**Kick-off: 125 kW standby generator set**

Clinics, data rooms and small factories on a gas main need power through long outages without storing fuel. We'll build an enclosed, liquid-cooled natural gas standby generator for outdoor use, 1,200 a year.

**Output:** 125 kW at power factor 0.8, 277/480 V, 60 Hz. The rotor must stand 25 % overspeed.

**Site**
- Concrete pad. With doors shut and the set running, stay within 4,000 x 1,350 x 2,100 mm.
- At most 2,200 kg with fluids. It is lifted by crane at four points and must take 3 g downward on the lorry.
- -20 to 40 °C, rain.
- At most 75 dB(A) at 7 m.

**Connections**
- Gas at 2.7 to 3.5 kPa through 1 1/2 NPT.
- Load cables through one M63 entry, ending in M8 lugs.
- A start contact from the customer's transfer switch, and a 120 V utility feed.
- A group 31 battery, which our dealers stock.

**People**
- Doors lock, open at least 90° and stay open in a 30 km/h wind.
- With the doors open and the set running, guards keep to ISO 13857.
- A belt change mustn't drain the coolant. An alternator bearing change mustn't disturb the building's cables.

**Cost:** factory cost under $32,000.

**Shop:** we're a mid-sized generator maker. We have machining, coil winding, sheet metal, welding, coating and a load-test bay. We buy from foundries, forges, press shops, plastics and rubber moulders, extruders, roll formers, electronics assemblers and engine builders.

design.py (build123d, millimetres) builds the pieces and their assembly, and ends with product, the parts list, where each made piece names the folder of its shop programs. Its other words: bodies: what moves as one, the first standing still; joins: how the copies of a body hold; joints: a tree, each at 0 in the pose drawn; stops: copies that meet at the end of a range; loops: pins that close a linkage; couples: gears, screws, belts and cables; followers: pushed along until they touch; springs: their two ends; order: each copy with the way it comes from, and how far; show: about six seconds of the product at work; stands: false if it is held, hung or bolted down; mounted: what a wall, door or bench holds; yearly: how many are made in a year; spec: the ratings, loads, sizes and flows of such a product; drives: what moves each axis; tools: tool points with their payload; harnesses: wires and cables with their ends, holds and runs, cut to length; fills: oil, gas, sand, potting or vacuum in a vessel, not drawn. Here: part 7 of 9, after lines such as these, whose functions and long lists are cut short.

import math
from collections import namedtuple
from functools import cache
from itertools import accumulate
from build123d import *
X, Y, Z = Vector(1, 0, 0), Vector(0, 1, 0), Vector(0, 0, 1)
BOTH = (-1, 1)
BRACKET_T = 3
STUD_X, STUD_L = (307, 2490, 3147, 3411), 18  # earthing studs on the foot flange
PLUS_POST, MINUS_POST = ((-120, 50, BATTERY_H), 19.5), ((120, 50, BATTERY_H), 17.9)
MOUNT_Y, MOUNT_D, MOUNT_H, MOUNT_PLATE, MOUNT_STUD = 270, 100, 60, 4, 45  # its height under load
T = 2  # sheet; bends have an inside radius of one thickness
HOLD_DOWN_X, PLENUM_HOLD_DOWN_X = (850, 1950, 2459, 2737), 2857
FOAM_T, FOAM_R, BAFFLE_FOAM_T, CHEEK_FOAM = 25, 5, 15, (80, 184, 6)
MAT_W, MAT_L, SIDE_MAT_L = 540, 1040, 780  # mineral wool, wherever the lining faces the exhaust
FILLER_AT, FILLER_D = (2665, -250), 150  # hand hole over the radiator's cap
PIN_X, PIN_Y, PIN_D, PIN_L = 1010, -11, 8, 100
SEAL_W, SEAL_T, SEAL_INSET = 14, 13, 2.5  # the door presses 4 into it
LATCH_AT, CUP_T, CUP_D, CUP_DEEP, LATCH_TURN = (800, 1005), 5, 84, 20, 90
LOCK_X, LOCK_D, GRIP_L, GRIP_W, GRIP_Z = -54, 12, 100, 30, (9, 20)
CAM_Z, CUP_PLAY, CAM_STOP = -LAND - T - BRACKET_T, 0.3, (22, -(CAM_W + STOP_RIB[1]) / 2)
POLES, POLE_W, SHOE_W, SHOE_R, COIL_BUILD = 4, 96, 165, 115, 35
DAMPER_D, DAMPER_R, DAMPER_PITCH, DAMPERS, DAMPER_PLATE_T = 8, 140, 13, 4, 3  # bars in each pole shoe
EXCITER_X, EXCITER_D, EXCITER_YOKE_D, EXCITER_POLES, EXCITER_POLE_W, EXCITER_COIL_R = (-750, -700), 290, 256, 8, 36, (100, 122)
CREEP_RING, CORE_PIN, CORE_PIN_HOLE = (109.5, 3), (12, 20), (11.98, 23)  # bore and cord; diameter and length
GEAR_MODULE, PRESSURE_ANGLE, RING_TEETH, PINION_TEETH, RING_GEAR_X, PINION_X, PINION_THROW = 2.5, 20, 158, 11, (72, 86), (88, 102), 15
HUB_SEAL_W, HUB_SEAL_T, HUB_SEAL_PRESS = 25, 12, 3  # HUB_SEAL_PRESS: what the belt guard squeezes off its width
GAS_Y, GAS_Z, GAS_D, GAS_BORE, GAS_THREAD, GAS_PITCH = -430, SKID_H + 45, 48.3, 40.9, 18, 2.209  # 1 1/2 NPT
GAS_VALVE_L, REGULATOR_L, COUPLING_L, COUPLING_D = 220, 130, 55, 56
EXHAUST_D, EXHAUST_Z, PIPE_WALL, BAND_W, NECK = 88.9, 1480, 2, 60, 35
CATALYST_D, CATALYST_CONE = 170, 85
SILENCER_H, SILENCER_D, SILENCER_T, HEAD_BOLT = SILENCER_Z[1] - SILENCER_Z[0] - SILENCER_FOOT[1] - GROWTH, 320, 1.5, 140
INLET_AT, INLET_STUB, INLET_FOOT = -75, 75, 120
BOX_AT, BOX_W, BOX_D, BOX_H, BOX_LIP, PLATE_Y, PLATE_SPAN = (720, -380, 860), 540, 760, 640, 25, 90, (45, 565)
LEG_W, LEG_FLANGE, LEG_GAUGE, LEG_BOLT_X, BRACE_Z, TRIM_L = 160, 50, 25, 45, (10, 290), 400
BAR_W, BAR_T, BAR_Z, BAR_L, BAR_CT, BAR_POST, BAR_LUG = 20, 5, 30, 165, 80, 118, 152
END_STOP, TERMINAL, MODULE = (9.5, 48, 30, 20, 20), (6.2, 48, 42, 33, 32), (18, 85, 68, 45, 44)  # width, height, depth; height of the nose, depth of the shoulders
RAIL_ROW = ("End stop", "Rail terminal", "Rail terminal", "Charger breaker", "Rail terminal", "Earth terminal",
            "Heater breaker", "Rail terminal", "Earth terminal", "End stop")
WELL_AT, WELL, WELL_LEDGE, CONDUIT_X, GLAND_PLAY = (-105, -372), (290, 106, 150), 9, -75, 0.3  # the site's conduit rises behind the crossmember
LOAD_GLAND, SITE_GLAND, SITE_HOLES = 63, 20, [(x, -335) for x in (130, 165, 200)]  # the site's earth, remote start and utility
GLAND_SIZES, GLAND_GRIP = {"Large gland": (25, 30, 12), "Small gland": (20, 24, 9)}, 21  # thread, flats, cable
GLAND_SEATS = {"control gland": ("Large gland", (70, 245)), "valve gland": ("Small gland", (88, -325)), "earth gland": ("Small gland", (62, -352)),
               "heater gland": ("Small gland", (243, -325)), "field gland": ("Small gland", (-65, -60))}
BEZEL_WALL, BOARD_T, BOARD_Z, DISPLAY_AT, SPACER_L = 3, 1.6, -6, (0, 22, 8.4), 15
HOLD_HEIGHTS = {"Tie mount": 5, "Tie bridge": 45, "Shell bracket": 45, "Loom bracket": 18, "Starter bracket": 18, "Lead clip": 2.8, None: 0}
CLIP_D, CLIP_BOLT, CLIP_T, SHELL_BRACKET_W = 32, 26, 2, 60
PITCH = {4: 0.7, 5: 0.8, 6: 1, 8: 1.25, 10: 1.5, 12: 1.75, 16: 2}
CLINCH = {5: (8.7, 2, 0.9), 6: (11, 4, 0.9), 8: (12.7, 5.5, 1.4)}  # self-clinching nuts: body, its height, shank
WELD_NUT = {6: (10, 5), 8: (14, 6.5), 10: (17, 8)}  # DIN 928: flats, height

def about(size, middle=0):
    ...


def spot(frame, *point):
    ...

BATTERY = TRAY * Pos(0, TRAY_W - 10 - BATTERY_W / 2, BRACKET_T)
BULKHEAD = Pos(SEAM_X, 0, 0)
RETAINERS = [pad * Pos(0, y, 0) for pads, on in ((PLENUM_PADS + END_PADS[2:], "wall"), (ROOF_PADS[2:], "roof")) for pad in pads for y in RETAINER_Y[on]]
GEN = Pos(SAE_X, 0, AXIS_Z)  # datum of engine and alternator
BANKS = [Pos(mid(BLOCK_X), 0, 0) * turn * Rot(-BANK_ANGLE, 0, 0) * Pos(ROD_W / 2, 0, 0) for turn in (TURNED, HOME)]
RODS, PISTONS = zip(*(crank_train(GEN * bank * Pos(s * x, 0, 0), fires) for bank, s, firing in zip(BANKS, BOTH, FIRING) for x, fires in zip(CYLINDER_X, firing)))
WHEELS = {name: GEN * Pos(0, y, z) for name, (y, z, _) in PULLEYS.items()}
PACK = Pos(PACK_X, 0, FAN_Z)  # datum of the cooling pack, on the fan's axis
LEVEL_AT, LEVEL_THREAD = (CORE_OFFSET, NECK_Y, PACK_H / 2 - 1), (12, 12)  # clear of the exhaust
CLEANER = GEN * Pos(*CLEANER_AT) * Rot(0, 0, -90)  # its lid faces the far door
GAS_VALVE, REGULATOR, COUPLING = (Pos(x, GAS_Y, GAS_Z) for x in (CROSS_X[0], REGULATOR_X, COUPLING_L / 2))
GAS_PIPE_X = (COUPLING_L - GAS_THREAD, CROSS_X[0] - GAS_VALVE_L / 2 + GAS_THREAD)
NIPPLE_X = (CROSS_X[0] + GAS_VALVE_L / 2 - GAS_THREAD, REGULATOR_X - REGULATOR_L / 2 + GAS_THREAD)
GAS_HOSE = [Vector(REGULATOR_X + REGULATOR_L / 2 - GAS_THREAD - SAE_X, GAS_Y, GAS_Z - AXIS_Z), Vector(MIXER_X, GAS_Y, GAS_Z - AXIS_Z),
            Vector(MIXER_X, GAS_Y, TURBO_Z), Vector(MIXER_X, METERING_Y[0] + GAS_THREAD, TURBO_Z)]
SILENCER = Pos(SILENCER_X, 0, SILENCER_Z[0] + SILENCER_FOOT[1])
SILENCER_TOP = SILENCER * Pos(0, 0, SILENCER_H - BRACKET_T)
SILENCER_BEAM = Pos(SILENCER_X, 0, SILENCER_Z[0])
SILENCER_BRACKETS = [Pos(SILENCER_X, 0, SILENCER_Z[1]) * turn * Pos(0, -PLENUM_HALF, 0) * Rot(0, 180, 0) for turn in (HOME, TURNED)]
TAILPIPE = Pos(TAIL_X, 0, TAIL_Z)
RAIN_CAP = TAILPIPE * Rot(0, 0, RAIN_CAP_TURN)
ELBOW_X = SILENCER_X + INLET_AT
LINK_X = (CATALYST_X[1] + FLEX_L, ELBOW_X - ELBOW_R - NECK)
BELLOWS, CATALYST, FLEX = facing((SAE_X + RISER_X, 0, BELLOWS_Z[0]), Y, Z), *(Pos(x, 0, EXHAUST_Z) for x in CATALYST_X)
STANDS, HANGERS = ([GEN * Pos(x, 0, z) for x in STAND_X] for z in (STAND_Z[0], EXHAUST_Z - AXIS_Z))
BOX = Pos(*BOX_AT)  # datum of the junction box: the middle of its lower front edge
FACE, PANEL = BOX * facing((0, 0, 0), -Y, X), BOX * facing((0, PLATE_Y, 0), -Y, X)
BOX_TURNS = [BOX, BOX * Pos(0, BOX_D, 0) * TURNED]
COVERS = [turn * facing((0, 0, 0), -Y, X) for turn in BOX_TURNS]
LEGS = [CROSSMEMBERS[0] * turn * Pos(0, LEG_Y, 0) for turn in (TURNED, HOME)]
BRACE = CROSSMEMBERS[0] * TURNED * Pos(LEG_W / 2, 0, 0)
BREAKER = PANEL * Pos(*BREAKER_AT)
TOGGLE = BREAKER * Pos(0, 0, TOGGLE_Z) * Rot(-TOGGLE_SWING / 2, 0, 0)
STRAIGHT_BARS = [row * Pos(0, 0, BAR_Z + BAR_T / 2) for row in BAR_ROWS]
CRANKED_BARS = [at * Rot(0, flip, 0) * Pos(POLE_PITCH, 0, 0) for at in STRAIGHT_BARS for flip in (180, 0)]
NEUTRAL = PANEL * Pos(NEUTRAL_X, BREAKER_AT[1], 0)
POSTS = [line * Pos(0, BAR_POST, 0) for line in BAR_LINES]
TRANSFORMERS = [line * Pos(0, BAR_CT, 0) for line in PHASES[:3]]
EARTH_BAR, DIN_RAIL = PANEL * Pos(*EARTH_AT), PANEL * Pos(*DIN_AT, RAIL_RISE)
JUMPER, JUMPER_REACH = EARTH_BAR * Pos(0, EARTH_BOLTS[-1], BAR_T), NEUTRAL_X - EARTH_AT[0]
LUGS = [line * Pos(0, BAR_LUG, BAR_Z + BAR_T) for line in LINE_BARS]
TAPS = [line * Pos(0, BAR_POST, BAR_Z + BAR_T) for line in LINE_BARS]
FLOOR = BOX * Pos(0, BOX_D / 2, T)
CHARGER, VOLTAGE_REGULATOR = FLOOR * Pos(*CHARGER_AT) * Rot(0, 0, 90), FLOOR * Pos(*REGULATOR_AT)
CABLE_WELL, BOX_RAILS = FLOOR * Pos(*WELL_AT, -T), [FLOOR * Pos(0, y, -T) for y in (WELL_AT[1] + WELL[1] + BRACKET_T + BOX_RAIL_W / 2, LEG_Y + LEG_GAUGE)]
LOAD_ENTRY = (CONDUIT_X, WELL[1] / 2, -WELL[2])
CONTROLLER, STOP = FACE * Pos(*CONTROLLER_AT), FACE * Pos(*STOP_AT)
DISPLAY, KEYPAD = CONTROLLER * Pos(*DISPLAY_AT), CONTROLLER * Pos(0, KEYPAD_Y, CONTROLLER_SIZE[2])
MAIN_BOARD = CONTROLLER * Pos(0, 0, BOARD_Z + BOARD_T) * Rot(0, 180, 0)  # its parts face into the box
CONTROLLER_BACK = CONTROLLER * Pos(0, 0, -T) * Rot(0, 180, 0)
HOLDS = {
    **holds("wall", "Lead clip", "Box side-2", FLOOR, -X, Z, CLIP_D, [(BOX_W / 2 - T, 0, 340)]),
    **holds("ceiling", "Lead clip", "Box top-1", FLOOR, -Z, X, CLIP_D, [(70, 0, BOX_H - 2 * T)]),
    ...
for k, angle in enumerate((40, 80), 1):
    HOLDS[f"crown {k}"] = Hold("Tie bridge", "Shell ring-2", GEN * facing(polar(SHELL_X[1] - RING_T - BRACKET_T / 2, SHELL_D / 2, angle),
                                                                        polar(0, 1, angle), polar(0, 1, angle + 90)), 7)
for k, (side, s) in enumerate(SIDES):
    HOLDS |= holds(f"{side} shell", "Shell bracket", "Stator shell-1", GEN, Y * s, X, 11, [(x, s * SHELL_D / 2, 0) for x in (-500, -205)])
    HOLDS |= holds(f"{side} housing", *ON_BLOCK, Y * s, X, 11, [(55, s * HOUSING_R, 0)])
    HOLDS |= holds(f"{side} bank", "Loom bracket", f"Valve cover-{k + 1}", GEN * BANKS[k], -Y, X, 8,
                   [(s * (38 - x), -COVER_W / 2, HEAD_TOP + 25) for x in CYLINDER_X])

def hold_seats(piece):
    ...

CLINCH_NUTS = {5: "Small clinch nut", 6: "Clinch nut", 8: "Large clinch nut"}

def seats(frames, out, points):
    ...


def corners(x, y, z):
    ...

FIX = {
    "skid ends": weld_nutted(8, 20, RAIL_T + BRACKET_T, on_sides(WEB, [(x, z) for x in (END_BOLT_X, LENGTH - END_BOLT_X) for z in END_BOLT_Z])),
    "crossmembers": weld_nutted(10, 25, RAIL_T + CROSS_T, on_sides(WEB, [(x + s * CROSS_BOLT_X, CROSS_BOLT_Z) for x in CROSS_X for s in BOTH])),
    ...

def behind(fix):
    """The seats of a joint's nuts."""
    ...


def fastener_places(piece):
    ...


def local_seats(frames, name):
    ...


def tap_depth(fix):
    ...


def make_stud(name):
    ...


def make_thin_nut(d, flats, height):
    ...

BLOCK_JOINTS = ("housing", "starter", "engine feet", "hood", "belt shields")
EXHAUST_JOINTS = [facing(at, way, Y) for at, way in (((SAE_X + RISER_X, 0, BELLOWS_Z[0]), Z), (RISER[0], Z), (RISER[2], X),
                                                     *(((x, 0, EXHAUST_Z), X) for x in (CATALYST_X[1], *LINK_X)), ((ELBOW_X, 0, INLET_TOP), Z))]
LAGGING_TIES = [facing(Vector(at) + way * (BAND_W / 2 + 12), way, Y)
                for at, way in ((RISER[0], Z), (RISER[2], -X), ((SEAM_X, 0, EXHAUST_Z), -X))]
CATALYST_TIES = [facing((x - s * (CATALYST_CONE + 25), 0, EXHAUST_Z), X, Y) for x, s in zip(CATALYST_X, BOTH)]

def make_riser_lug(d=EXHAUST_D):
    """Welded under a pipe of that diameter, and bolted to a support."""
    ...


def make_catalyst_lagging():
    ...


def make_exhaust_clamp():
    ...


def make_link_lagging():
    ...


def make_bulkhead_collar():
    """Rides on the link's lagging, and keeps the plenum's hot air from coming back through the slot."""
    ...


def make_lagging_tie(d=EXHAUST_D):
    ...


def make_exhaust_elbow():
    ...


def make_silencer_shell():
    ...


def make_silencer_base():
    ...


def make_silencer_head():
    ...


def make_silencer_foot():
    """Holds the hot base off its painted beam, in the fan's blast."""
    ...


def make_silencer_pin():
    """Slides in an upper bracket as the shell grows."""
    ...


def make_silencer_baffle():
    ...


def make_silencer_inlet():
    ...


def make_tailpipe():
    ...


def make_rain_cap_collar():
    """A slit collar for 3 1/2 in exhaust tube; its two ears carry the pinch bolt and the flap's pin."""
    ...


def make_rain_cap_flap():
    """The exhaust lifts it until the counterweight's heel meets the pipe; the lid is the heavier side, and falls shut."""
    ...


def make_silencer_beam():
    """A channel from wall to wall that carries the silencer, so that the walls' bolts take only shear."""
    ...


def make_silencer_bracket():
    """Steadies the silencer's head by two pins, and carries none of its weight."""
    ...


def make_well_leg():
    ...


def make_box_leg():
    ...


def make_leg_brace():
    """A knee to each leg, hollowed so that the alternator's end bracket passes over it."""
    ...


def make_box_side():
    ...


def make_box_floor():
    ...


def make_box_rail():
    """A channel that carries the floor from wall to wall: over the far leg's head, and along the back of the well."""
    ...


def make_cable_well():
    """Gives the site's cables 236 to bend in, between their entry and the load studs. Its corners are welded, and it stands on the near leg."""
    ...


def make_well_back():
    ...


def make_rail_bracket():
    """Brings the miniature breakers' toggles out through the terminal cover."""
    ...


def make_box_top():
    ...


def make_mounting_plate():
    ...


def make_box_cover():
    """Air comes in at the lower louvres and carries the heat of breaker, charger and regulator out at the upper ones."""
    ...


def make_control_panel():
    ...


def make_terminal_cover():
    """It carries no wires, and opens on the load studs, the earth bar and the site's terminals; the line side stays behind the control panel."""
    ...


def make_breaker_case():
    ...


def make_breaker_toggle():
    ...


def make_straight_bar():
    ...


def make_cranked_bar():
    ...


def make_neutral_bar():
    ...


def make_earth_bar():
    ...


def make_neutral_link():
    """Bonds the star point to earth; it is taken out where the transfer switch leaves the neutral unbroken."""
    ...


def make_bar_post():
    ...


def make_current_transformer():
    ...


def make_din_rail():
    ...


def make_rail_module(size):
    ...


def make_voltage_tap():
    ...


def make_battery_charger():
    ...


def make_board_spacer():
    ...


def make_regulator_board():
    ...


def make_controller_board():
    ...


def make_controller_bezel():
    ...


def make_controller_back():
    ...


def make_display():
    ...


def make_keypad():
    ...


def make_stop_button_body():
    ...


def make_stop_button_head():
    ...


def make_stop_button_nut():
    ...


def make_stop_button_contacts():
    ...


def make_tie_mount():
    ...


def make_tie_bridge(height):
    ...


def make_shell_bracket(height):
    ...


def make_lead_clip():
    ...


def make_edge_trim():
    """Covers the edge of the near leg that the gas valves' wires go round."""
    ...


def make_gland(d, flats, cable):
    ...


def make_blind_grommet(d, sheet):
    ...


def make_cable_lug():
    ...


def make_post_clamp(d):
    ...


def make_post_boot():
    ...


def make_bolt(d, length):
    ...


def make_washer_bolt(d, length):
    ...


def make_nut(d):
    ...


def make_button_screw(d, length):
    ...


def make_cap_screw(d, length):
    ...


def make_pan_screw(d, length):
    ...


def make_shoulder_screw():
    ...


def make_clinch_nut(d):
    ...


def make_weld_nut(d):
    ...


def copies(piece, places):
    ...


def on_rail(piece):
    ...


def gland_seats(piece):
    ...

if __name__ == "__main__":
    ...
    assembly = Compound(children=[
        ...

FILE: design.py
        HANGERS[0] * make_riser_lug(),  # Riser lug-1
        Pos(LINK_X[0], 0, EXHAUST_Z) * make_link_lagging(),  # Link lagging-1
        BULKHEAD * Pos(0, 0, EXHAUST_Z) * make_bulkhead_collar(),  # Bulkhead collar-1
        CATALYST * make_catalyst_lagging(),  # Catalyst lagging-1
        *copies(make_lagging_tie(), LAGGING_TIES),  # Lagging tie
        *copies(make_lagging_tie(CATALYST_D), CATALYST_TIES),  # Catalyst tie
        Pos(ELBOW_X, 0, EXHAUST_Z) * make_exhaust_elbow(),  # Exhaust elbow-1
        *copies(make_exhaust_clamp(), EXHAUST_JOINTS),  # Exhaust clamp
        SILENCER * make_silencer_shell(),  # Silencer shell-1
        SILENCER * make_silencer_base(),  # Silencer base-1
        SILENCER_TOP * make_silencer_head(),  # Silencer head-1
        *copies(make_silencer_foot(), seats([SILENCER], -Z, corners(HEAD_BOLT, HEAD_BOLT, 0))),  # Silencer foot
        *copies(make_silencer_pin(), seats([SILENCER], Z, corners(HEAD_BOLT, HEAD_BOLT, SILENCER_H))),  # Silencer pin
        *copies(make_silencer_baffle(), [SILENCER * Pos(0, 0, z) for z in (300, 540)]),  # Silencer baffle
        SILENCER * Pos(INLET_AT, 0, 0) * make_silencer_inlet(),  # Silencer inlet-1
        TAILPIPE * make_tailpipe(),  # Tailpipe-1
        RAIN_CAP * make_rain_cap_collar(),  # Rain cap collar-1
        RAIN_CAP * make_rain_cap_flap(),  # Rain cap flap-1
        SILENCER_BEAM * make_silencer_beam(),  # Silencer beam-1
        *copies(make_silencer_bracket(), SILENCER_BRACKETS),  # Silencer bracket

        LEGS[0] * make_well_leg(),  # Well leg-1
        LEGS[1] * make_box_leg(),  # Box leg-1
        BRACE * make_leg_brace(),  # Leg brace-1
        LEGS[0] * Pos((BRACKET_T - LEG_W) / 2, LEG_FLANGE, 0) * make_edge_trim(),  # Edge trim-1
        *copies(make_box_side(), BOX_TURNS),  # Box side
        FLOOR * Pos(0, 0, -T) * make_box_floor(),  # Box floor-1
        BOX * Pos(0, 0, BOX_H) * make_box_top(),  # Box top-1
        PANEL * make_mounting_plate(),  # Mounting plate-1
        COVERS[0] * make_control_panel(),  # Control panel-1
        COVERS[0] * make_terminal_cover(),  # Terminal cover-1
        COVERS[1] * make_box_cover(),  # Box cover-1
        BREAKER * make_breaker_case(),  # Breaker case-1
        TOGGLE * make_breaker_toggle(),  # Breaker toggle-1
        *copies(make_straight_bar(), STRAIGHT_BARS),  # Straight bar
        *copies(make_cranked_bar(), CRANKED_BARS),  # Cranked bar
        NEUTRAL * Pos(0, 0, BAR_Z) * make_neutral_bar(),  # Neutral bar-1
        EARTH_BAR * make_earth_bar(),  # Earth bar-1
        JUMPER * make_neutral_link(),  # Neutral link-1
        *copies(make_bar_post(), POSTS),  # Bar post
        *copies(make_current_transformer(), TRANSFORMERS),  # Current transformer
        DIN_RAIL * make_din_rail(),  # DIN rail-1
        DIN_RAIL * make_rail_bracket(),  # Rail bracket-1
        *copies(make_rail_module(END_STOP), on_rail("End stop")),  # End stop
        *copies(make_rail_module(TERMINAL), on_rail("Rail terminal")),  # Rail terminal
        *copies(make_rail_module(TERMINAL), on_rail("Earth terminal")),  # Earth terminal
        *copies(make_rail_module(MODULE), on_rail("Charger breaker")),  # Charger breaker
        *copies(make_rail_module(MODULE), on_rail("Heater breaker")),  # Heater breaker
        *copies(make_voltage_tap(), TAPS[:3]),  # Voltage tap
        CHARGER * make_battery_charger(),  # Battery charger-1
        *copies(make_board_spacer(), behind(FIX["spacers"])),  # Board spacer
        VOLTAGE_REGULATOR * Pos(0, 0, SPACER_L) * make_regulator_board(),  # Regulator board-1
        CONTROLLER * make_controller_bezel(),  # Controller bezel-1
        MAIN_BOARD * make_controller_board(),  # Controller board-1
        CONTROLLER_BACK * make_controller_back(),  # Controller back-1
        DISPLAY * make_display(),  # Display-1
        KEYPAD * make_keypad(),  # Keypad-1
        STOP * make_stop_button_body(),  # Stop button body-1
        STOP * make_stop_button_head(),  # Stop button head-1
        STOP * make_stop_button_nut(),  # Stop button nut-1
        STOP * make_stop_button_contacts(),  # Stop button contacts-1

        *copies(make_box_rail(), BOX_RAILS),  # Box rail
        CABLE_WELL * make_cable_well(),  # Cable well-1
        CABLE_WELL * Pos(0, WELL[1], 0) * make_well_back(),  # Well back-1
        CABLE_WELL * Pos(*LOAD_ENTRY) * make_blind_grommet(LOAD_GLAND, BRACKET_T),  # Large blind grommet-1
        *copies(make_blind_grommet(SITE_GLAND, T), [FLOOR * Pos(*at, -T) for at in SITE_HOLES]),  # Small blind grommet
        *copies(make_gland(*GLAND_SIZES["Large gland"]), gland_seats("Large gland")),  # Large gland
        *copies(make_gland(*GLAND_SIZES["Small gland"]), gland_seats("Small gland")),  # Small gland
        *copies(make_thin_nut(*GLAND_SIZES["Large gland"][:2], 6), seats(gland_seats("Large gland"), -Z, [(0, 0, -T)])),  # Large gland nut
        *copies(make_thin_nut(*GLAND_SIZES["Small gland"][:2], 6), seats(gland_seats("Small gland"), -Z, [(0, 0, -T)])),  # Small gland nut
        *copies(make_tie_mount(), hold_seats("Tie mount")),  # Tie mount
        *copies(make_tie_bridge(HOLD_HEIGHTS["Tie bridge"]), hold_seats("Tie bridge")),  # Tie bridge
        *copies(make_shell_bracket(HOLD_HEIGHTS["Shell bracket"]), hold_seats("Shell bracket")),  # Shell bracket
        *copies(make_lead_clip(), hold_seats("Lead clip")),  # Lead clip
        *copies(make_cable_lug(), LUGS),  # Cable lug
        BATTERY * Pos(*PLUS_POST[0]) * make_post_clamp(PLUS_POST[1]),  # Positive post clamp-1
        BATTERY * Pos(*MINUS_POST[0]) * make_post_clamp(MINUS_POST[1]),  # Negative post clamp-1
        BATTERY * Pos(*PLUS_POST[0]) * make_post_boot(),  # Post boot-1

        *copies(make_bolt(5, 12), fastener_places("Bolt M5x12")),  # Bolt M5x12
        *copies(make_bolt(5, 16), fastener_places("Bolt M5x16")),  # Bolt M5x16
        *copies(make_bolt(6, 12), fastener_places("Bolt M6x12")),  # Bolt M6x12
        *copies(make_bolt(6, 16), fastener_places("Bolt M6x16")),  # Bolt M6x16
        *copies(make_bolt(8, 16), fastener_places("Bolt M8x16")),  # Bolt M8x16
        *copies(make_bolt(8, 20), fastener_places("Bolt M8x20")),  # Bolt M8x20
        *copies(make_bolt(8, 25), fastener_places("Bolt M8x25")),  # Bolt M8x25
        *copies(make_bolt(10, 20), fastener_places("Bolt M10x20")),  # Bolt M10x20
        *copies(make_bolt(10, 25), fastener_places("Bolt M10x25")),  # Bolt M10x25
        *copies(make_bolt(10, 30), fastener_places("Bolt M10x30")),  # Bolt M10x30
        *copies(make_bolt(12, 30), fastener_places("Bolt M12x30")),  # Bolt M12x30
        *copies(make_washer_bolt(8, 20), fastener_places("Sealing bolt M8x20")),  # Sealing bolt M8x20
        *copies(make_washer_bolt(8, 16), fastener_places("Contact bolt M8x16")),  # Contact bolt M8x16
        *copies(make_washer_bolt(8, 25), fastener_places("Contact bolt M8x25")),  # Contact bolt M8x25
        *copies(make_button_screw(5, 16), fastener_places("Button screw M5x16")),  # Button screw M5x16
        *copies(make_button_screw(5, 20), fastener_places("Button screw M5x20")),  # Button screw M5x20
        *copies(make_cap_screw(5, 80), fastener_places("Cap screw M5x80")),  # Cap screw M5x80
        *copies(make_cap_screw(6, 75), fastener_places("Cap screw M6x75")),  # Cap screw M6x75
        *copies(make_cap_screw(10, 20), fastener_places("Cap screw M10x20")),  # Cap screw M10x20
        *copies(make_pan_screw(4, 8), fastener_places("Pan screw M4x8")),  # Pan screw M4x8
        *copies(make_pan_screw(2.2, 6.5), fastener_places("Tapping screw 2.2x6.5")),  # Tapping screw 2.2x6.5
        *copies(make_pan_screw(2.9, 9.5), fastener_places("Tapping screw 2.9x9.5")),  # Tapping screw 2.9x9.5
        *copies(make_pan_screw(2.9, 13), fastener_places("Tapping screw 2.9x13")),  # Tapping screw 2.9x13
        *copies(make_nut(5), fastener_places("Nut M5")),  # Nut M5
        *copies(make_nut(6), fastener_places("Nut M6")),  # Nut M6
        *copies(make_nut(8), fastener_places("Nut M8")),  # Nut M8
        *copies(make_nut(16), fastener_places("Nut M16")),  # Nut M16
        *copies(make_shoulder_screw(), fastener_places("Shoulder screw")),  # Shoulder screw
        *copies(make_clinch_nut(5), fastener_places("Small clinch nut")),  # Small clinch nut
        *copies(make_clinch_nut(6), fastener_places("Clinch nut")),  # Clinch nut
        *copies(make_clinch_nut(8), fastener_places("Large clinch nut")),  # Large clinch nut
        *copies(make_weld_nut(6), fastener_places("Weld nut M6")),  # Weld nut M6
        *copies(make_weld_nut(8), fastener_places("Weld nut M8")),  # Weld nut M8
        *copies(make_weld_nut(10), fastener_places("Weld nut M10")),  # Weld nut M10
        *copies(make_weld_nut(8), fastener_places("Stainless weld nut")),  # Stainless weld nut
        *copies(make_stud("panel earth"), seats(FIX["panel earth"].seats, -Z, [(0, 0, 0)])),  # Panel stud
        *copies(make_stud("lead clips"), seats(FIX["lead clips"].seats, -Z, [(0, 0, 0)])),  # Clip stud
    ])


# ---------------------------------------------------------------- Product: pieces
def each(piece, count, first=1):
    return [f"{piece}-{k}" for k in range(first, first + count)]


def one(*pieces):
    return [f"{piece}-1" for piece in pieces]


def made(material, finish, *names, **more):
    return {name: {"folder": name.lower().replace(" ", "_"), "material": material, "finish": finish, **more} for name in names}


def bought(what, material, finish, grams, **more):
    return {"bought": what, "material": material, "finish": finish, "grams": grams, **more}


def xyz(vector):
    return [round(v, 3) + 0.0 for v in Vector(vector)]


def thread(male, d, start, end, pitch=None):
    return {"male": male, "d": d, "pitch": pitch or PITCH[d], "from": xyz(start), "to": xyz(end)}


def tapped(frame, *names):
    return [thread(False, FIX[name].d, spot(at, 0, 0, -FIX[name].grip), spot(at, 0, 0, -tap_depth(FIX[name]))) for name in names for at in local_seats([frame], name)]


def pipe_threads(male, xs):
    return [thread(male, GAS_D, (x, 0, 0), (x - s * (GAS_THREAD + 4), 0, 0), GAS_PITCH) for x, s in zip(xs, BOTH)]


def hose_thread(male, end, way):
    return thread(male, GAS_D, GAS_HOSE[end], GAS_HOSE[end] + way * GAS_THREAD, GAS_PITCH)


# Serrations lock the screws and bond the painted panels; the screws on the rotor and the shoulder screws get threadlocker as well.
BOLTS = {"Bolt": ("serrated hex flange bolt", "DIN 6921"), "Sealing bolt": ("hex bolt", "bonded washer under the head"),
         "Contact bolt": ("hex bolt", "captive conical washer, DIN 6900-5")}


def fastener(fix):
    kind, size = fix.screw.rsplit(" ", 1)
    if kind not in BOLTS:
        return {"bought": {"Button screw": "ISO7380", "Cap screw": "ISO4762", "Pan screw": "ISO7045", "Tapping screw": "TAPPING"}[kind] + " " + size}
    return bought(f"{BOLTS[kind][0]} M{fix.d} x {fix.length}, class 8.8, zinc plated, {BOLTS[kind][1]}", "steel, class 8.8", "zinc steel",
                  round(fix.d ** 2 * (0.021 * fix.d + 0.005 * fix.length), 1), threads=[thread(True, fix.d, (0, 0, -PITCH[fix.d]), (0, 0, -fix.length))])


def weld_nut(d, material, finish):
    return bought(f"square weld nut M{d}, {material}, DIN 928", material, finish, round(0.014 * d ** 3, 1), threads=[thread(False, d, (0, 0, 0), Z * WELD_NUT[d][1])])


BEIGE, BLACK, GREY = "#b3ae9f paint", "#191c1b paint", "dark grey paint"
STEEL, SHEET, STAINLESS = "mild steel S235", "galvanised steel DX51D", "stainless steel 304"
ENGINE = "gas engine V8 6.2 L turbocharged, 143 kW at 1800 rpm, 12 V, dressed, SAE 3 / 11.5"
ENGINE_PARTS = {  # copies, material, finish, kilograms each
    "Engine block": (1, "cast iron", GREY, 156), "Crankshaft": (1, "steel", "blackened steel", 76),
    "Connecting rod": (len(RODS), "steel", "steel", 0.65), "Piston": (len(PISTONS), "aluminium", "aluminium", 0.7),
    "Camshaft": (1, "steel", "bright steel", 4.4), "Timing chain": (1, "steel", "blackened steel", 0.3),
    "Near valve gear": (1, "steel", "bright steel", 5), "Far valve gear": (1, "steel", "bright steel", 5),
    "Cylinder head": (2, "aluminium", "aluminium", 17), "Valve cover": (2, "aluminium", "black paint", 2),
    "Ignition coil": (8, "PBT", "black plastic", 0.4), "Oxygen sensor": (1, "stainless steel", "stainless steel", 0.09),
    "Near exhaust manifold": (1, "cast iron", "cast iron", 5), "Far exhaust manifold": (1, "cast iron", "cast iron", 5),
    "Oil pump": (1, "steel", "zinc steel", 0.6), "Oil element": (1, "paper", "yellow paint", 0.25),
    "Dipstick": (1, "steel", "yellow paint", 0.2), "Thermostat": (1, "brass", "brass", 0.04),
    "Tensioner arm": (1, "aluminium", "aluminium", 0.25), "Tensioner spring": (1, "spring steel", "blackened spring steel", 0.09),
    "Sump": (1, "aluminium", GREY, 9), "Intake manifold": (1, "aluminium", "aluminium", 13),
    "Crossover pipe": (1, "stainless steel", "stainless steel", 5), "Turbocharger": (1, "cast iron", "cast iron", 15),
    "Gas mixer": (1, "aluminium", "aluminium", 1.4), "Fuel control valve": (1, "aluminium", "aluminium", 1.6),
    "Oil filter": (1, "steel and aluminium", "white paint", 1.3),
    "Engine control unit": (1, "aluminium", "aluminium", 1), "Block heater": (1, "brass", "brass", 0.5), "Engine sensor": (3, "brass", "brass", 0.05),
    "Fan hub": (1, "steel", "blackened steel", 6), "Charging alternator": (1, "aluminium", "aluminium", 4.5),
    "Charging pulley": (1, "steel", "zinc steel", 0.9), "Belt tensioner": (1, "aluminium", "aluminium", 0.15), "Tensioner pulley": (1, "steel", "zinc steel", 0.5),
    "Turbine blanket": (1, "glass fabric", "light grey fabric", 0.3),
    "Near pipe blanket": (1, "glass fabric", "light grey fabric", 0.45), "Far pipe blanket": (1, "glass fabric", "light grey fabric", 0.45),
    "Engine fuse box": (1, "PBT", "black plastic", 0.5), "Loom bracket": (len(hold_seats("Loom bracket")), "steel", "zinc steel", 0.009)}
STARTER = f"geared starter motor 12 V 1.6 kW with solenoid, pinion {PINION_TEETH} teeth, module {GEAR_MODULE}"
STARTER_PARTS = {  # material, finish, grams
    "Starter": ("steel and copper", "black paint", 4400), "Starter clutch": ("steel", "bright steel", 250), "Starter pinion": ("hardened steel", "blackened steel", 200),
    "Starter spring": ("spring steel", "spring steel", 5), "Starter plunger": ("steel", "zinc steel", 195), "Starter bracket": ("steel", "zinc steel", 9)}
MOUNT = "captive rubber mount 120 x 60 M16, 900 N/mm, snubbed at 3 mm each way, two studs 45 mm"
PILOT = "permanent-magnet pilot generator 48 V 300 W, bore 35"
LOCK = "cam lock M12 x 45, cam 36, keyed alike"
AIR_CLEANER = "dry air cleaner 230 x 260, 9 m3/min, outlet 76"
SOLENOID_VALVE = "double solenoid gas valve 1 1/2 NPT, shut at rest, NBR seats, 12 V 2 x 20 W"
GAS_REGULATOR = "gas pressure regulator 1 1/2 NPT, 3.5 kPa in, 1.5 kPa out"
RAIN_FLAP = "counterweighted exhaust rain cap for 88.9 tube, with pinch bolt"
MAIN_BREAKER = "moulded-case breaker 3-pole 250 A 36 kA, set to 200 A"
STOP_BUTTON = "emergency stop button 22 mm, 40 mm head, twist release, 2 NC"
PIECES = {
    **made(STEEL, BLACK, "Near rail", "Far rail", "Rail extension", "Rail rib", "Splice plate", "Bearer", "Crossmember", "Skid end", "Skid tie",
           "Foot angle", "Battery tray", "Battery strap", "Gas shelf", "Engine foot", "Foot gusset", "Box leg", "Silencer bracket"),
    **made(SHEET, BEIGE, "Near corner panel", "Far corner panel", "Near filler panel", "Far filler panel", "Near plenum panel", "Far plenum panel",
           "Centre post", "Sill", "Rear lower panel", "Rear upper panel", "Front lower panel", "Front upper panel", "Bulkhead", "Near roof", "Far roof",
           "Plenum roof", "Door header", "Roof bow", "Left door", "Right door", "Door baffle", "Stay bracket"),
    **made("foam", "black foam", "Wall lining", "Sill lining", "End lining", "Roof lining", "Door lining", "Baffle lining", "Cheek lining"),
    **made("zinc", "black paint", "Hinge leaf", "Hinge strap", "Latch handle"),
    **made("PA6-GF30", "black plastic", "Latch cup"),
    **made(STAINLESS, "stainless steel", "Latch cam", "Door stay", "Exhaust riser", "Exhaust link", "Silencer shell", "Silencer base", "Silencer head",
           "Silencer baffle", "Silencer inlet", "Tailpipe"),
    **made(STEEL, GREY, "Stator shell", "Shell ring", "Alternator saddle", "Alternator foot", "Lifting lug", "Cleaner bracket"),
    **made("electrical steel M400-50A", "steel", "Stator core", "Rotor core", "Armature core", "Exciter core"),
    **made("copper winding", "copper", "Stator winding", "Field coil", "Armature winding", "Exciter coil"),
    **made("steel C45", "blackened steel", "Rotor shaft", "Drive hub"),
    **made("structural steel S355", "zinc steel", "Drive disc", "Clamp ring"),
    **made("aluminium A356", "aluminium", "Rotor fan"),
    **made("G10 laminate", "green plastic", "Rectifier carrier"),
    **made("cast iron", GREY, "Adaptor", "End bracket"),
    **made(SHEET, BLACK, "Outlet screen", "Inlet screen", "Belt hood", "Cooling side", "Cooling deck", "Fan shroud", "Shroud ring"),
    **made(STEEL, BLACK, "Fan guard"),
    **made(SHEET, BLACK, "Box side", "Box floor", "Box top", "Mounting plate", "Control panel", "Box cover"),
    **made("aluminium 6061-T4", "aluminium", "Hot charge pipe", "Cold charge pipe"),
    **made("copper ETP", "copper", "Straight bar", "Cranked bar", "Neutral bar", "Earth bar"),
    **made("FR4", "green", "Regulator board", "Controller board"),
    **made("PC-ABS V0", "dark grey plastic", "Controller bezel"),
    **made("stainless steel 303", "stainless steel", "Latch spindle"),
    **made("pultruded GRP", "light grey plastic", "Slot wedge", "Coil former"),
    **made("alloy steel 42CrMo4", "red paint", "Coil support"),
    **made("aluminium 1350", "aluminium", "Damper plate", "Damper bar"),
    **made(SHEET, BLACK, "Near belt guard", "Near belt shield", "Far belt shield"),
    **made(STEEL, GREY, "Tie bridge", "Shell bracket"),
    **made("structural steel S355", "zinc steel", "End washer"),
    **made(STAINLESS, "stainless steel", "Heat shield", "Exhaust support"),
    **made("copper ETP", "copper", "Neutral link"),
    **made("PC-ABS V0", "dark grey plastic", "Controller back"),
    **made(STEEL, BLACK, "Gas bracket", "Leg brace"),
    **made(SHEET, BEIGE, "Keeper"),
    **made(SHEET, BLACK, "Guard band"),
    **made("copper winding", "copper", "Reverse field coil", "Reverse exciter coil"),
    **made("aluminium 6061-T6", "red paint", "V block"),
    **made("steel DC01", GREY, "Air baffle"),
    **made(STEEL, BLACK, "Lifting rib", "Hub sleeve", "Box rail"),
    **made(SHEET, BLACK, "Terminal cover", "Rail bracket", "Cable well", "Well back"),
    **made(STEEL, BEIGE, "Plenum rib", "Insulation strap"),
    **made(STAINLESS, "stainless steel", "Riser lug", "Silencer foot", "Silencer pin"),
    **made("aluminium 6061-T4", "aluminium", "Bead ring"),
    **made(SHEET, BLACK, "Far belt guard"),
    **made(STEEL, BLACK, "Guard rim", "Guard rib", "Silencer beam", "Well leg"),
    **made(STEEL, "zinc steel", "Leaf nut plate", "Strap nut plate"),
    **made("aramid paper", "#e8dfc4 plastic", "Pole liner"),

    **{name: bought(ENGINE, material, finish, 1000 * kg) for name, (_, material, finish, kg) in ENGINE_PARTS.items()},
    **{name: bought(STARTER, *data) for name, data in STARTER_PARTS.items()},
    "Belt": bought("ribbed belt 8PK", "rubber EPDM", "black rubber", 200, flexible=True),
    **{piece: bought(MOUNT, "zinc steel", "zinc steel", grams, threads=[thread(True, 16, (0, 0, 0), (0, 0, -MOUNT_STUD))])
       for piece, grams in (("Mount cup", 1220), ("Mount plate", 570))},
    "Mount rubber": bought(MOUNT, "rubber, 55 shore a", "black rubber", 370, flexible=True),
    "Earth stud": {"bought": f"STUD M8x{STUD_L}"},
    "Drain cock": bought("bulkhead drain cock M16, hose tail 12", "brass", "brass", 260, threads=[thread(True, 16, (0, 0, 0), (0, 0, -26))]),
    "Battery": bought("lead-acid starting battery 12 V 950 CCA, group 31", "PP and lead", "black plastic", 26000),
    "Door seal": bought(f"self-adhesive soft EPDM sponge strip {SEAL_W} x {SEAL_T}, 5 kPa at 30 %, 3.9 m", "foam", "black rubber", 90),
    "Hub seal": bought(f"self-adhesive soft EPDM sponge strip {HUB_SEAL_W} x {HUB_SEAL_T}, 0.2 m", "foam", "black rubber", 7),
    **{piece: bought(f"foil-faced mineral wool felt {MAT_W} x {length} x {FOAM_T}, 60 kg/m3", "mineral wool felt", "aluminium", round(MAT_W * length * FOAM_T * 60e-6))
       for piece, length in (("Plenum insulation", SIDE_MAT_L), ("Insulation mat", MAT_L), ("Notched insulation", MAT_L))},
    "Filler plug": bought(f"pull-out sealing plug {FILLER_D} for 2 mm sheet", "rubber EPDM", "black rubber", 55, flexible=True),
    "Hinge pin": bought(f"hinge pin {PIN_D} x {PIN_L}, knurled at one end, A2", "stainless steel", "stainless steel", 40),
    "Lock barrel": bought(LOCK, "zinc", GREY, 20, threads=[thread(True, LOCK_D, (0, 0, CUP_T - 1), (0, 0, CAM_Z - 0.9), 1)]),
    "Lock plug": bought(LOCK, "brass", GREY, 16),
    "Lock tongue": bought(LOCK, "steel", "zinc steel", 12),
    "Lock nut": bought(LOCK, "steel", "zinc steel", 4, threads=[thread(False, LOCK_D, (0, 0, 0), (0, 0, 4), 1)]),
    "Hub key": bought("parallel key DIN6885 A 20 x 12 x 80, steel C45", "steel C45", "bright steel", 143),
    "Rotor key": bought("parallel key DIN6885 A 22 x 14 x 200, steel C45", "steel C45", "bright steel", 472),
    "Fan key": bought("parallel key DIN6885 A 22 x 14 x 70, steel C45", "steel C45", "bright steel", 158),
    "Exciter key": bought("parallel key DIN6885 A 18 x 11 x 40, steel C45", "steel C45", "bright steel", 56),
    "Forward diode module": bought("rotating three-diode module, common cathode, 800 V 50 A, screw terminals, with varistor", "epoxy and copper", "red plastic", 70),
    "Reverse diode module": bought("rotating three-diode module, common anode, 800 V 50 A, screw terminals, with varistor", "epoxy and copper", "black plastic", 70),
    "Bearing inner ring": {"bought": "BEARING 6310"},  # 2RS C3, greased for life; balls and seals are left out
    "Bearing outer ring": {"bought": "BEARING 6310"},
    "Bearing O-ring": {"bought": "ORING {}x{}".format(*CREEP_RING)},
    "Core pin": {"bought": "ISO2338 {}x{}".format(*CORE_PIN)},
    "Bearing circlip": bought("shaft circlip DIN 471 50 x 2, groove 47 x 2.15", "spring steel", "blackened spring steel", 10, flexible=True),
    "Carrier circlip": bought("shaft circlip DIN 471 70 x 2.5, groove 67 x 2.65", "spring steel", "blackened spring steel", 22, flexible=True),
    "Pilot rotor": bought(PILOT, "steel and ferrite", "blackened steel", 750),
    "Pilot stator": bought(PILOT, "steel and copper", GREY, 1900),
    "Lead boot": bought("convoluted cable boot with grommet ends for holes 60 and 76", "rubber EPDM", "black rubber", 70, flexible=True),
    "Lead bush": bought("rubber cable bush 12 x 6", "silicone rubber", "black rubber", 2, flexible=True),
    "Air cleaner": bought(AIR_CLEANER, "PP", "black plastic", 1800, threads=tapped(CLEANER, "cleaner")),
    "Paper element": bought(AIR_CLEANER, "paper", "yellow paint", 800),
    "Inlet hose": bought("air hose elbow 76 x 5, 90 degrees", "rubber NBR", "black rubber", 450, flexible=True),
    "Charge hose": bought("charge-air hose 63.5 x 5", "rubber FKM", "black rubber", 100, flexible=True),
    "Hump hose": bought("charge-air hose 63.5 x 130, two humps, four plies", "silicone rubber", "black rubber", 180, flexible=True),
    "Top hose": bought("formed coolant hose 45 x 5, upper", "rubber EPDM", "black rubber", 450, flexible=True),
    "Bottom hose": bought("formed coolant hose 45 x 5, lower", "rubber EPDM", "black rubber", 290, flexible=True),
    "Oil drain hose": bought("oil hose 12 x 3", "rubber NBR", "black rubber", 110, flexible=True),
    "Coolant drain hose": bought("coolant hose 12 x 3", "rubber EPDM", "black rubber", 95, flexible=True),
    "Overflow hose": bought("overflow hose 8 x 3", "rubber EPDM", "black rubber", 45, flexible=True),
    "Gas hose": bought("gas hose 38 x 5 with 1 1/2 NPT ends", "rubber NBR", "black rubber", 1500, flexible=True,  # its ends are steel swivels
                       threads=[hose_thread(True, 0, X), hose_thread(True, -1, -Y)]),
    "Inlet clamp": bought("worm-drive hose clamp 70-90", "stainless steel", "stainless steel", 35),
    "Charge clamp": bought("spring-loaded T-bolt hose clamp 70-78", "stainless steel", "stainless steel", 95),
    "Coolant clamp": bought("worm-drive hose clamp 40-60", "stainless steel", "stainless steel", 28),
    "Drain clamp": bought("worm-drive hose clamp 12-22", "stainless steel", "stainless steel", 14),
    "Overflow clamp": bought("worm-drive hose clamp 8-16", "stainless steel", "stainless steel", 11),
    "Fan": bought("pusher fan 660, seven blades, 3 m3/s at 2100 rpm, belt driven", "PA6-GF30", "black plastic", 3200),
    "Radiator": bought("radiator 800 x 800 x 80, 115 kW, with 1 bar cap", "aluminium", "aluminium", 28000,
                       threads=[*tapped(PACK, "radiator"), thread(False, LEVEL_THREAD[0], LEVEL_AT, Vector(LEVEL_AT) - Z * LEVEL_THREAD[1])]),
    "Level sensor": bought("coolant level probe M12, 12 V", "brass", "brass", 60, threads=[thread(True, LEVEL_THREAD[0], (0, 0, 0), Z * -LEVEL_THREAD[1])]),
    "Charge cooler": bought("charge cooler 650 x 740 x 50, 15 kW", "aluminium", "aluminium", 14000, threads=tapped(PACK, "cooler")),
    "Recovery bottle": bought("coolant recovery bottle 3 L", "HDPE", "white plastic", 480),
    "Gas coupling": bought("pipe coupling 1 1/2 NPT", "steel", "blackened steel", 330, threads=pipe_threads(False, about(COUPLING_L))),
    "Gas pipe": bought("ready-threaded pipe 1 1/2 NPT schedule 40 x 550", "steel", "yellow paint", 2230, threads=pipe_threads(True, (0, GAS_PIPE_X[1] - GAS_PIPE_X[0]))),
    "Gas nipple": bought("pipe nipple 1 1/2 NPT schedule 40 x 136", "steel", "yellow paint", 550, threads=pipe_threads(True, (0, NIPPLE_X[1] - NIPPLE_X[0]))),
    "Gas valve": bought(SOLENOID_VALVE, "aluminium", "aluminium", 3600,
                        threads=tapped(GAS_VALVE, "gas valve") + pipe_threads(False, about(GAS_VALVE_L))),
    "Valve plunger": bought(SOLENOID_VALVE, "stainless steel", "stainless steel", 140),
    "Valve spring": bought(SOLENOID_VALVE, "spring steel", "spring steel", 0.6),
    "Solenoid coil": bought(SOLENOID_VALVE, "copper", "copper", 900),
    "Diaphragm": bought(GAS_REGULATOR, "rubber NBR", "black rubber", 28),
    "Regulator poppet": bought(GAS_REGULATOR, "aluminium", "aluminium", 80),
    "Loading spring": bought(GAS_REGULATOR, "spring steel", "spring steel", 14),
    "Gas regulator": bought(GAS_REGULATOR, "aluminium", "aluminium", 2200,
                            threads=tapped(REGULATOR, "gas regulator") + pipe_threads(False, about(REGULATOR_L))),
    "Exhaust bellows": bought("exhaust bellows 88.9 x 130", "stainless steel", "stainless steel", 600),
    "Exhaust flex": bought("two-ply exhaust bellows 88.9 x 300", "stainless steel", "stainless steel", 1500),
    "Catalyst": bought("three-way catalyst 170 x 370 with mounting lug", "stainless steel", "stainless steel", 6500),
    "Exhaust elbow": bought("exhaust elbow 88.9, 90 degrees", "stainless steel", "stainless steel", 1050),
    "Exhaust clamp": bought("butt-joint band clamp 88.9 x 60", "stainless steel", "stainless steel", 330),
    "Rain cap collar": bought(RAIN_FLAP, "steel", "blackened steel", 420, threads=tapped(RAIN_CAP, "rain cap")),
    "Rain cap flap": bought(RAIN_FLAP, "steel", "blackened steel", 220),
    "Riser lagging": bought("silica-glass exhaust wrap 50 mm x 15 m", "glass fabric", "light grey fabric", 700, flexible=True),
    "Link lagging": bought("silica-glass exhaust wrap 50 mm x 2.5 m", "glass fabric", "light grey fabric", 115, flexible=True),
    "Bulkhead collar": bought("silica felt ring 190 x 113 x 12, 1000 C", "silica felt", "light grey fabric", 35),
    "Bellows lagging": bought("silica-glass exhaust wrap 50 mm x 3 m", "glass fabric", "light grey fabric", 140, flexible=True),

    "Flex lagging": bought("silica-glass exhaust wrap 50 mm x 10 m", "glass fabric", "light grey fabric", 480, flexible=True),
    "Bellows tie": bought("stainless ball-lock tie 8 x 520", "stainless steel", "stainless steel", 10, flexible=True),
    "Catalyst lagging": bought("silica-glass exhaust wrap 50 mm x 20 m", "glass fabric", "light grey fabric", 930, flexible=True),
    "Catalyst tie": bought("stainless ball-lock tie 8 x 700", "stainless steel", "stainless steel", 14, flexible=True),
    "Lagging tie": bought("stainless ball-lock tie 8 x 450", "stainless steel", "stainless steel", 9, flexible=True),
    "Breaker case": bought(MAIN_BREAKER, "BMC", "dark grey plastic", 1900, threads=tapped(BREAKER, "poles")),
    "Breaker toggle": bought(MAIN_BREAKER, "BMC", "black plastic", 20),
    "Bar post": bought("busbar insulator 30 high M6", "BMC with brass inserts", "red plastic", 34, threads=tapped(POSTS[-1], "post heads")[-1:] + tapped(POSTS[-1], "post feet")[-1:]),
    "Current transformer": bought("current transformer 250/5, window 30.5 x 10.5 and 26 round, foot mounted", "PC V0 with iron and copper", "black plastic", 277,
                                  threads=tapped(TRANSFORMERS[0], "transformers")[:2]),
    "DIN rail": bought("slotted DIN rail 35 x 7.5 x 150", "steel", "zinc steel", 50),
    "Charger breaker": bought("snap-on miniature breaker with toggle, single pole, 6 A 120 V", "PA6-GF30 V0", "light grey plastic", 100),
    "Heater breaker": bought("snap-on miniature breaker with toggle, single pole, 16 A 120 V", "PA6-GF30 V0", "light grey plastic", 100),
    "Rail terminal": bought("snap-on feed-through terminal, closed on both sides, 4 mm2 32 A", "PA6-GF30 V0", "light grey plastic", 9),
    "Earth terminal": bought("protective earth rail terminal 4 mm2", "PA6-GF30 V0", "green plastic", 15),
    "End stop": bought("end stop for a 35 mm rail, 9.5 wide", "PA6-GF30 V0", "grey plastic", 9),
    "Voltage tap": bought("busbar voltage tap M6 with fuse 2 A 500 V 50 kA", "PA6 V0 and copper", "light grey plastic", 22),
    **{piece: bought(f"cable gland M{d} x 1.5, nylon, IP68", "pa6", "black plastic", d - 6, threads=[thread(True, d, (0, 0, 0), (0, 0, -9), 1.5)])
       for piece, (d, *_) in GLAND_SIZES.items()},
    **{f"{piece} nut": bought(f"gland locknut M{d} x 1.5, nylon", "pa6", "black plastic", 2, threads=[thread(False, d, (0, 0, 0), (0, 0, 6), 1.5)])
       for piece, (d, *_) in GLAND_SIZES.items()},
    "Large blind grommet": bought(f"blind grommet M{LOAD_GLAND}", "rubber EPDM", "black rubber", 5, flexible=True),
    "Small blind grommet": bought(f"blind grommet M{SITE_GLAND}", "rubber EPDM", "black rubber", 2.5, flexible=True),
    "Tie mount": bought("cable tie mount 19 x 19 with acrylic adhesive", "pa66", "black plastic", 1),
    "Lead clip": bought(f"P-clip {CLIP_D} mm, band 15 wide, rubber-lined steel, M6", "zinc steel", "zinc steel", 22),
    "Cable lug": bought("tubular crimp lug 70 mm2 M8, tinned", "copper", "zinc steel", 45),
    "Positive post clamp": bought("battery post clamp, positive, crimp barrel 50 mm2", "brass", "brass", 110),
    "Negative post clamp": bought("battery post clamp, negative, crimp barrel 50 mm2", "brass", "brass", 110),
    "Post boot": bought("insulating boot for a battery post clamp", "rubber EPDM", "red rubber", 14, flexible=True),
    "Edge trim": bought(f"clip-on edge trim with steel spine for 3 mm sheet, {TRIM_L} long", "rubber EPDM", "black rubber", 17),
    "Battery charger": bought("float battery charger 120 V to 12 V 6 A, 90 W", "aluminium", "black paint", 1200),
    "Board spacer": bought("hexagon standoff M4 x 15, tapped through", "brass", "brass", 4, threads=[thread(False, 4, (0, 0, 0), (0, 0, SPACER_L))]),
    "Display": bought("graphic LCD module 128 x 64 dots, ST7920, 93 x 70, 3.3 V 0.3 W", "glass and FR4", "blue, lit", 69),
    "Keypad": bought("membrane keypad 200 x 40, five keys", "polyester", "light grey plastic", 12),
    "Stop button body": bought(STOP_BUTTON, "pa6", "black plastic", 14, threads=[thread(True, 22, (0, 0, -13), (0, 0, -0.5), 1.5)]),
    "Stop button head": bought(STOP_BUTTON, "pa6", "red plastic", 14),
    "Stop button nut": bought(STOP_BUTTON, "pa6", "grey plastic", 4, threads=[thread(False, 22, (0, 0, -T - 6), (0, 0, -T), 1.5)]),
    "Stop button contacts": bought(STOP_BUTTON, "pa6", "grey plastic", 28),

    **{fix.screw: fastener(fix) for fix in FIX.values() if fix.screw and fix.screw[-1].isdigit()},
    **{fix.nut: bought(f"serrated hex flange nut M{fix.d}, class 8, zinc plated, DIN 6923", "steel, class 8", "zinc steel", round(0.015 * fix.d ** 3, 1),
                       threads=[thread(False, fix.d, (0, 0, 0), (0, 0, fix.d))]) for fix in FIX.values() if fix.nut == f"Nut M{fix.d}"},
    "Shoulder screw": bought("hardened shoulder screw 8 x 4, M6, class 12.9", "alloy steel", "zinc steel", 9, threads=[thread(True, 6, (0, 0, -1), (0, 0, -11))]),
    **{f"Weld nut M{d}": weld_nut(d, "unplated steel", BLACK) for d in WELD_NUT},
    "Stainless weld nut": weld_nut(8, STAINLESS, "stainless steel"),
    **{piece: {"bought": f"STUD M{FIX[name].d}x{FIX[name].length}"} for piece, name in (("Panel stud", "panel earth"), ("Clip stud", "lead clips"))},
    **{CLINCH_NUTS[d]: {"bought": f"CLINCH M{d}"} for d in (5, 6)},
    "Large clinch nut": bought("self-clinching nut M8 for 2 mm sheet and thicker", "hardened steel", "zinc steel", 3.7, threads=[thread(False, 8, Z * -CLINCH[8][2], Z * CLINCH[8][1])]),
}
PIECES[FIX["hinge leaves"].screw]["finish"] = "stainless steel"
PIECES["Engine block"]["threads"] = tapped(GEN, *BLOCK_JOINTS)
PIECES["Crankshaft"]["threads"] = tapped(GEN, "flywheel")
PIECES["Intake manifold"]["threads"] = tapped(GEN, "exhaust supports")
PIECES["Fuel control valve"]["threads"] = [hose_thread(False, -1, -Y)]
PIECES["Fan hub"]["threads"] = tapped(WHEELS["fan"], "fan")
for manifold in ("Near exhaust manifold", "Far exhaust manifold"):
    PIECES[manifold]["threads"] = tapped(GEN * BANKS[1], "heat shields")[2:]


# ---------------------------------------------------------------- Product: bodies, joins, joints
def fasteners(name, role, share=(0, 1)):
    """The (copy, seat) pairs of a joint's screws or nuts; share = (k, n) takes the k-th of n equal parts."""
    fix = FIX[name]
    piece, size = getattr(fix, role), len(fix.seats) // share[1]
    earlier = sum(len(other.seats) for other in list(FIX.values())[:list(FIX).index(name)] if getattr(other, role) == piece)
    pairs = list(zip(each(piece, len(fix.seats), earlier + 1), fix.seats if role == "screw" else behind(fix))) if piece else []
    return pairs[share[0] * size:(share[0] + 1) * size]


def held(name, share=(0, 1)):
    return [copy for role in ("screw", "nut") for copy, _ in fasteners(name, role, share)]


def joined(how, firsts, seconds):
    """Joins copies pair by pair; a shorter list of seconds is shared out evenly."""
    return [[first, seconds[k * len(seconds) // len(firsts)], how] for k, first in enumerate(firsts)]


def numbered(pieces):
    """Names the copies in a row of pieces."""
    return [f"{piece}-{pieces[:k + 1].count(piece)}" for k, piece in enumerate(pieces)]


def holders(piece, carrier):
    return [HOLDERS[name] for name, hold in HOLDS.items() if (hold.piece, hold.carrier) == (piece, carrier)]


HOLDERS = dict(zip([*HOLDS, *GLAND_SEATS], numbered([piece for piece, *_ in [*HOLDS.values(), *GLAND_SEATS.values()]])))
RAIL_COPIES = numbered(RAIL_ROW)
DOOR_NAMES = ("near left", "near right", "far left", "far right")
DOOR_SKINS = ["Left door-1", "Right door-1", "Left door-2", "Right door-2"]
HINGE_PANELS = one("Near corner panel", "Near filler panel", "Far filler panel", "Far corner panel")
END_PANELS = one("Rear lower panel", "Rear upper panel", "Front lower panel", "Front upper panel")
EXHAUST_LINE = one("Turbocharger", "Exhaust bellows", "Exhaust riser", "Catalyst", "Exhaust flex", "Exhaust link", "Exhaust elbow", "Silencer inlet")
WRAPS = {"Riser lagging-1": each("Lagging tie", 2), "Link lagging-1": ["Lagging tie-3"], "Catalyst lagging-1": each("Catalyst tie", 2),
         "Bellows lagging-1": one("Bellows tie"), "Flex lagging-1": each("Bellows tie", 2, 2)}
ROOF_HALVES = one("Near roof", "Far roof")
CHARGE_HOSES = each("Charge hose", 2) + each("Hump hose", 2)
PLENUM_PANELS = one("Near plenum panel", "Far plenum panel")
ROOF_INSULATION, MAT_STRAPS = ["Insulation mat-3", "Notched insulation-1"], each("Insulation strap", len(RETAINERS))
NUT_CARRIERS = {  # the copies that carry each joint's captive nuts, in equal shares
    "skid ends": each("Skid end", 2) * 2, "gas inlet": one("Skid end"), "gas shelf": one("Gas shelf"), "splices": each("Splice plate", 2),
    "crossmembers": each("Crossmember", 2) * 2, **dict.fromkeys(("bond", "leg feet", "skid earth"), one("Crossmember")), "pack feet": ["Crossmember-2"],
    **dict.fromkeys(("tie", "tie middle", "pack toes"), one("Skid tie")), **dict.fromkeys(("tray", "battery"), one("Battery tray")),
    "angle feet": one("Near rail", "Far rail") + each("Rail extension", 2)[::-1], "angle walls": each("Foot angle", 4),
    "hold-downs": [copy for copy in one("Near rail", "Far rail") for _ in HOLD_DOWN_X] + each("Rail extension", 2),
    "sills": [copy for k, panel in enumerate(HINGE_PANELS) for copy in (f"Centre post-{k // 2 + 1}", panel)],
    "roof": [copy for k, panel in enumerate(HINGE_PANELS) for copy in (f"Centre post-{k // 2 + 1}", panel, panel)],
    "rear wall": HINGE_PANELS[::3], "rear seam": END_PANELS[:1], "roof top": one("Rear upper panel", "Bulkhead"),
    **dict.fromkeys(("bulkhead", "plenum roof"), PLENUM_PANELS), "front wall": PLENUM_PANELS[::-1], "front seam": END_PANELS[2:3], "plenum top": END_PANELS[3:],
    "latch cups": DOOR_SKINS, "stay pivots": each("Stay bracket", 4), "stay pins": each("Stay bracket", 4, 5),
    "belt guard": one("Belt hood"), "guard floors": one("Far belt guard"), "guard halves": ["Fan guard-2"],
    "decks": each("Cooling deck", 2)[::-1] * 4, **dict.fromkeys(("shroud", "pack front"), each("Cooling side", 2)), "bottle": one("Fan shroud"),
    "silencer walls": one("Silencer beam") * 2 + each("Silencer bracket", 2), "exhaust lugs": one("Riser lug", "Catalyst"), "frame earth": one("Alternator saddle"),
    "leg heads": one("Box leg"), "well": one("Well leg"), "covers": [f"Box side-{k}" for k in (1, 1, 2, 2, 2, 1)], "charger": one("Box floor"),
    **dict.fromkeys(("breaker", "earth bar", "link foot"), one("Mounting plate")), "rail": one("Rail bracket"), "link head": one("Neutral bar"),
    "line lugs": ["Cranked bar-1", "Straight bar-1", "Cranked bar-2", "Neutral bar-1"],
    "load lugs": ["Cranked bar-3", "Straight bar-2", "Cranked bar-4", "Neutral bar-1"]}
NUT_SEATS = dict(pair for name in NUT_CARRIERS for pair in fasteners(name, "nut"))
NUT_JOINS = [join for name, carriers in NUT_CARRIERS.items()
             for join in joined("press" if FIX[name].nut in CLINCH_NUTS.values() else "weld", [nut for nut, _ in fasteners(name, "nut")], carriers)]
NUTTED = {carrier: f"{carrier} with its nuts" for _, carrier, _ in NUT_JOINS}
DAMPER_BARS, COIL_SUPPORTS, COIL_FORMERS = each("Damper bar", POLES * DAMPERS), each("Coil support", 2 * POLES), each("Coil former", 2 * POLES)
POLE_LINERS = each("Pole liner", 2 * POLES)
FIELD_COILS = numbered(["Field coil", "Reverse field coil"] * (POLES // 2))  # north, south, in turn round the shaft
EXCITER_COILS = numbered(["Exciter coil", "Reverse exciter coil"] * (EXCITER_POLES // 2))
DIODE_MODULES = one("Reverse diode module", "Forward diode module")  # the bridge's minus and plus halves
GAS_VALVES = {"first gas valve": "Valve plunger-1", "second gas valve": "Valve plunger-2"}
BODIES = {
    "frame": one("Near rail"),
    "rotor": one("Crankshaft", "Rotor shaft", "Rotor core", "Rotor key", "Fan key", "Hub key", "Exciter key", "Drive hub", "Clamp ring", "Rotor fan",
                 "Armature core", "Armature winding", "Rectifier carrier", "Carrier circlip", "Bearing inner ring", "Bearing circlip", "Pilot rotor", "End washer")
    + FIELD_COILS + each("V block", POLES) + each("Damper plate", 2) + DAMPER_BARS + COIL_SUPPORTS + COIL_FORMERS + POLE_LINERS + each("Drive disc", 2)
    + DIODE_MODULES + held("V-blocks") + held("hub") + held("diodes") + held("flywheel") + held("shaft end"),
    "fan": one("Fan hub", "Fan") + held("fan"),
    "charging": one("Charging pulley"),
    "tensioner": one("Tensioner pulley"),
    "tensioner arm": one("Tensioner arm"),
    **{piece.lower(): one(piece) for piece in ("Starter clutch", "Starter pinion", "Starter plunger")},
    "rain flap": one("Rain cap flap"),
    "toggle": one("Breaker toggle"),
    "stop button": one("Stop button head"),
    **{name: [plunger] for name, plunger in GAS_VALVES.items()},
}
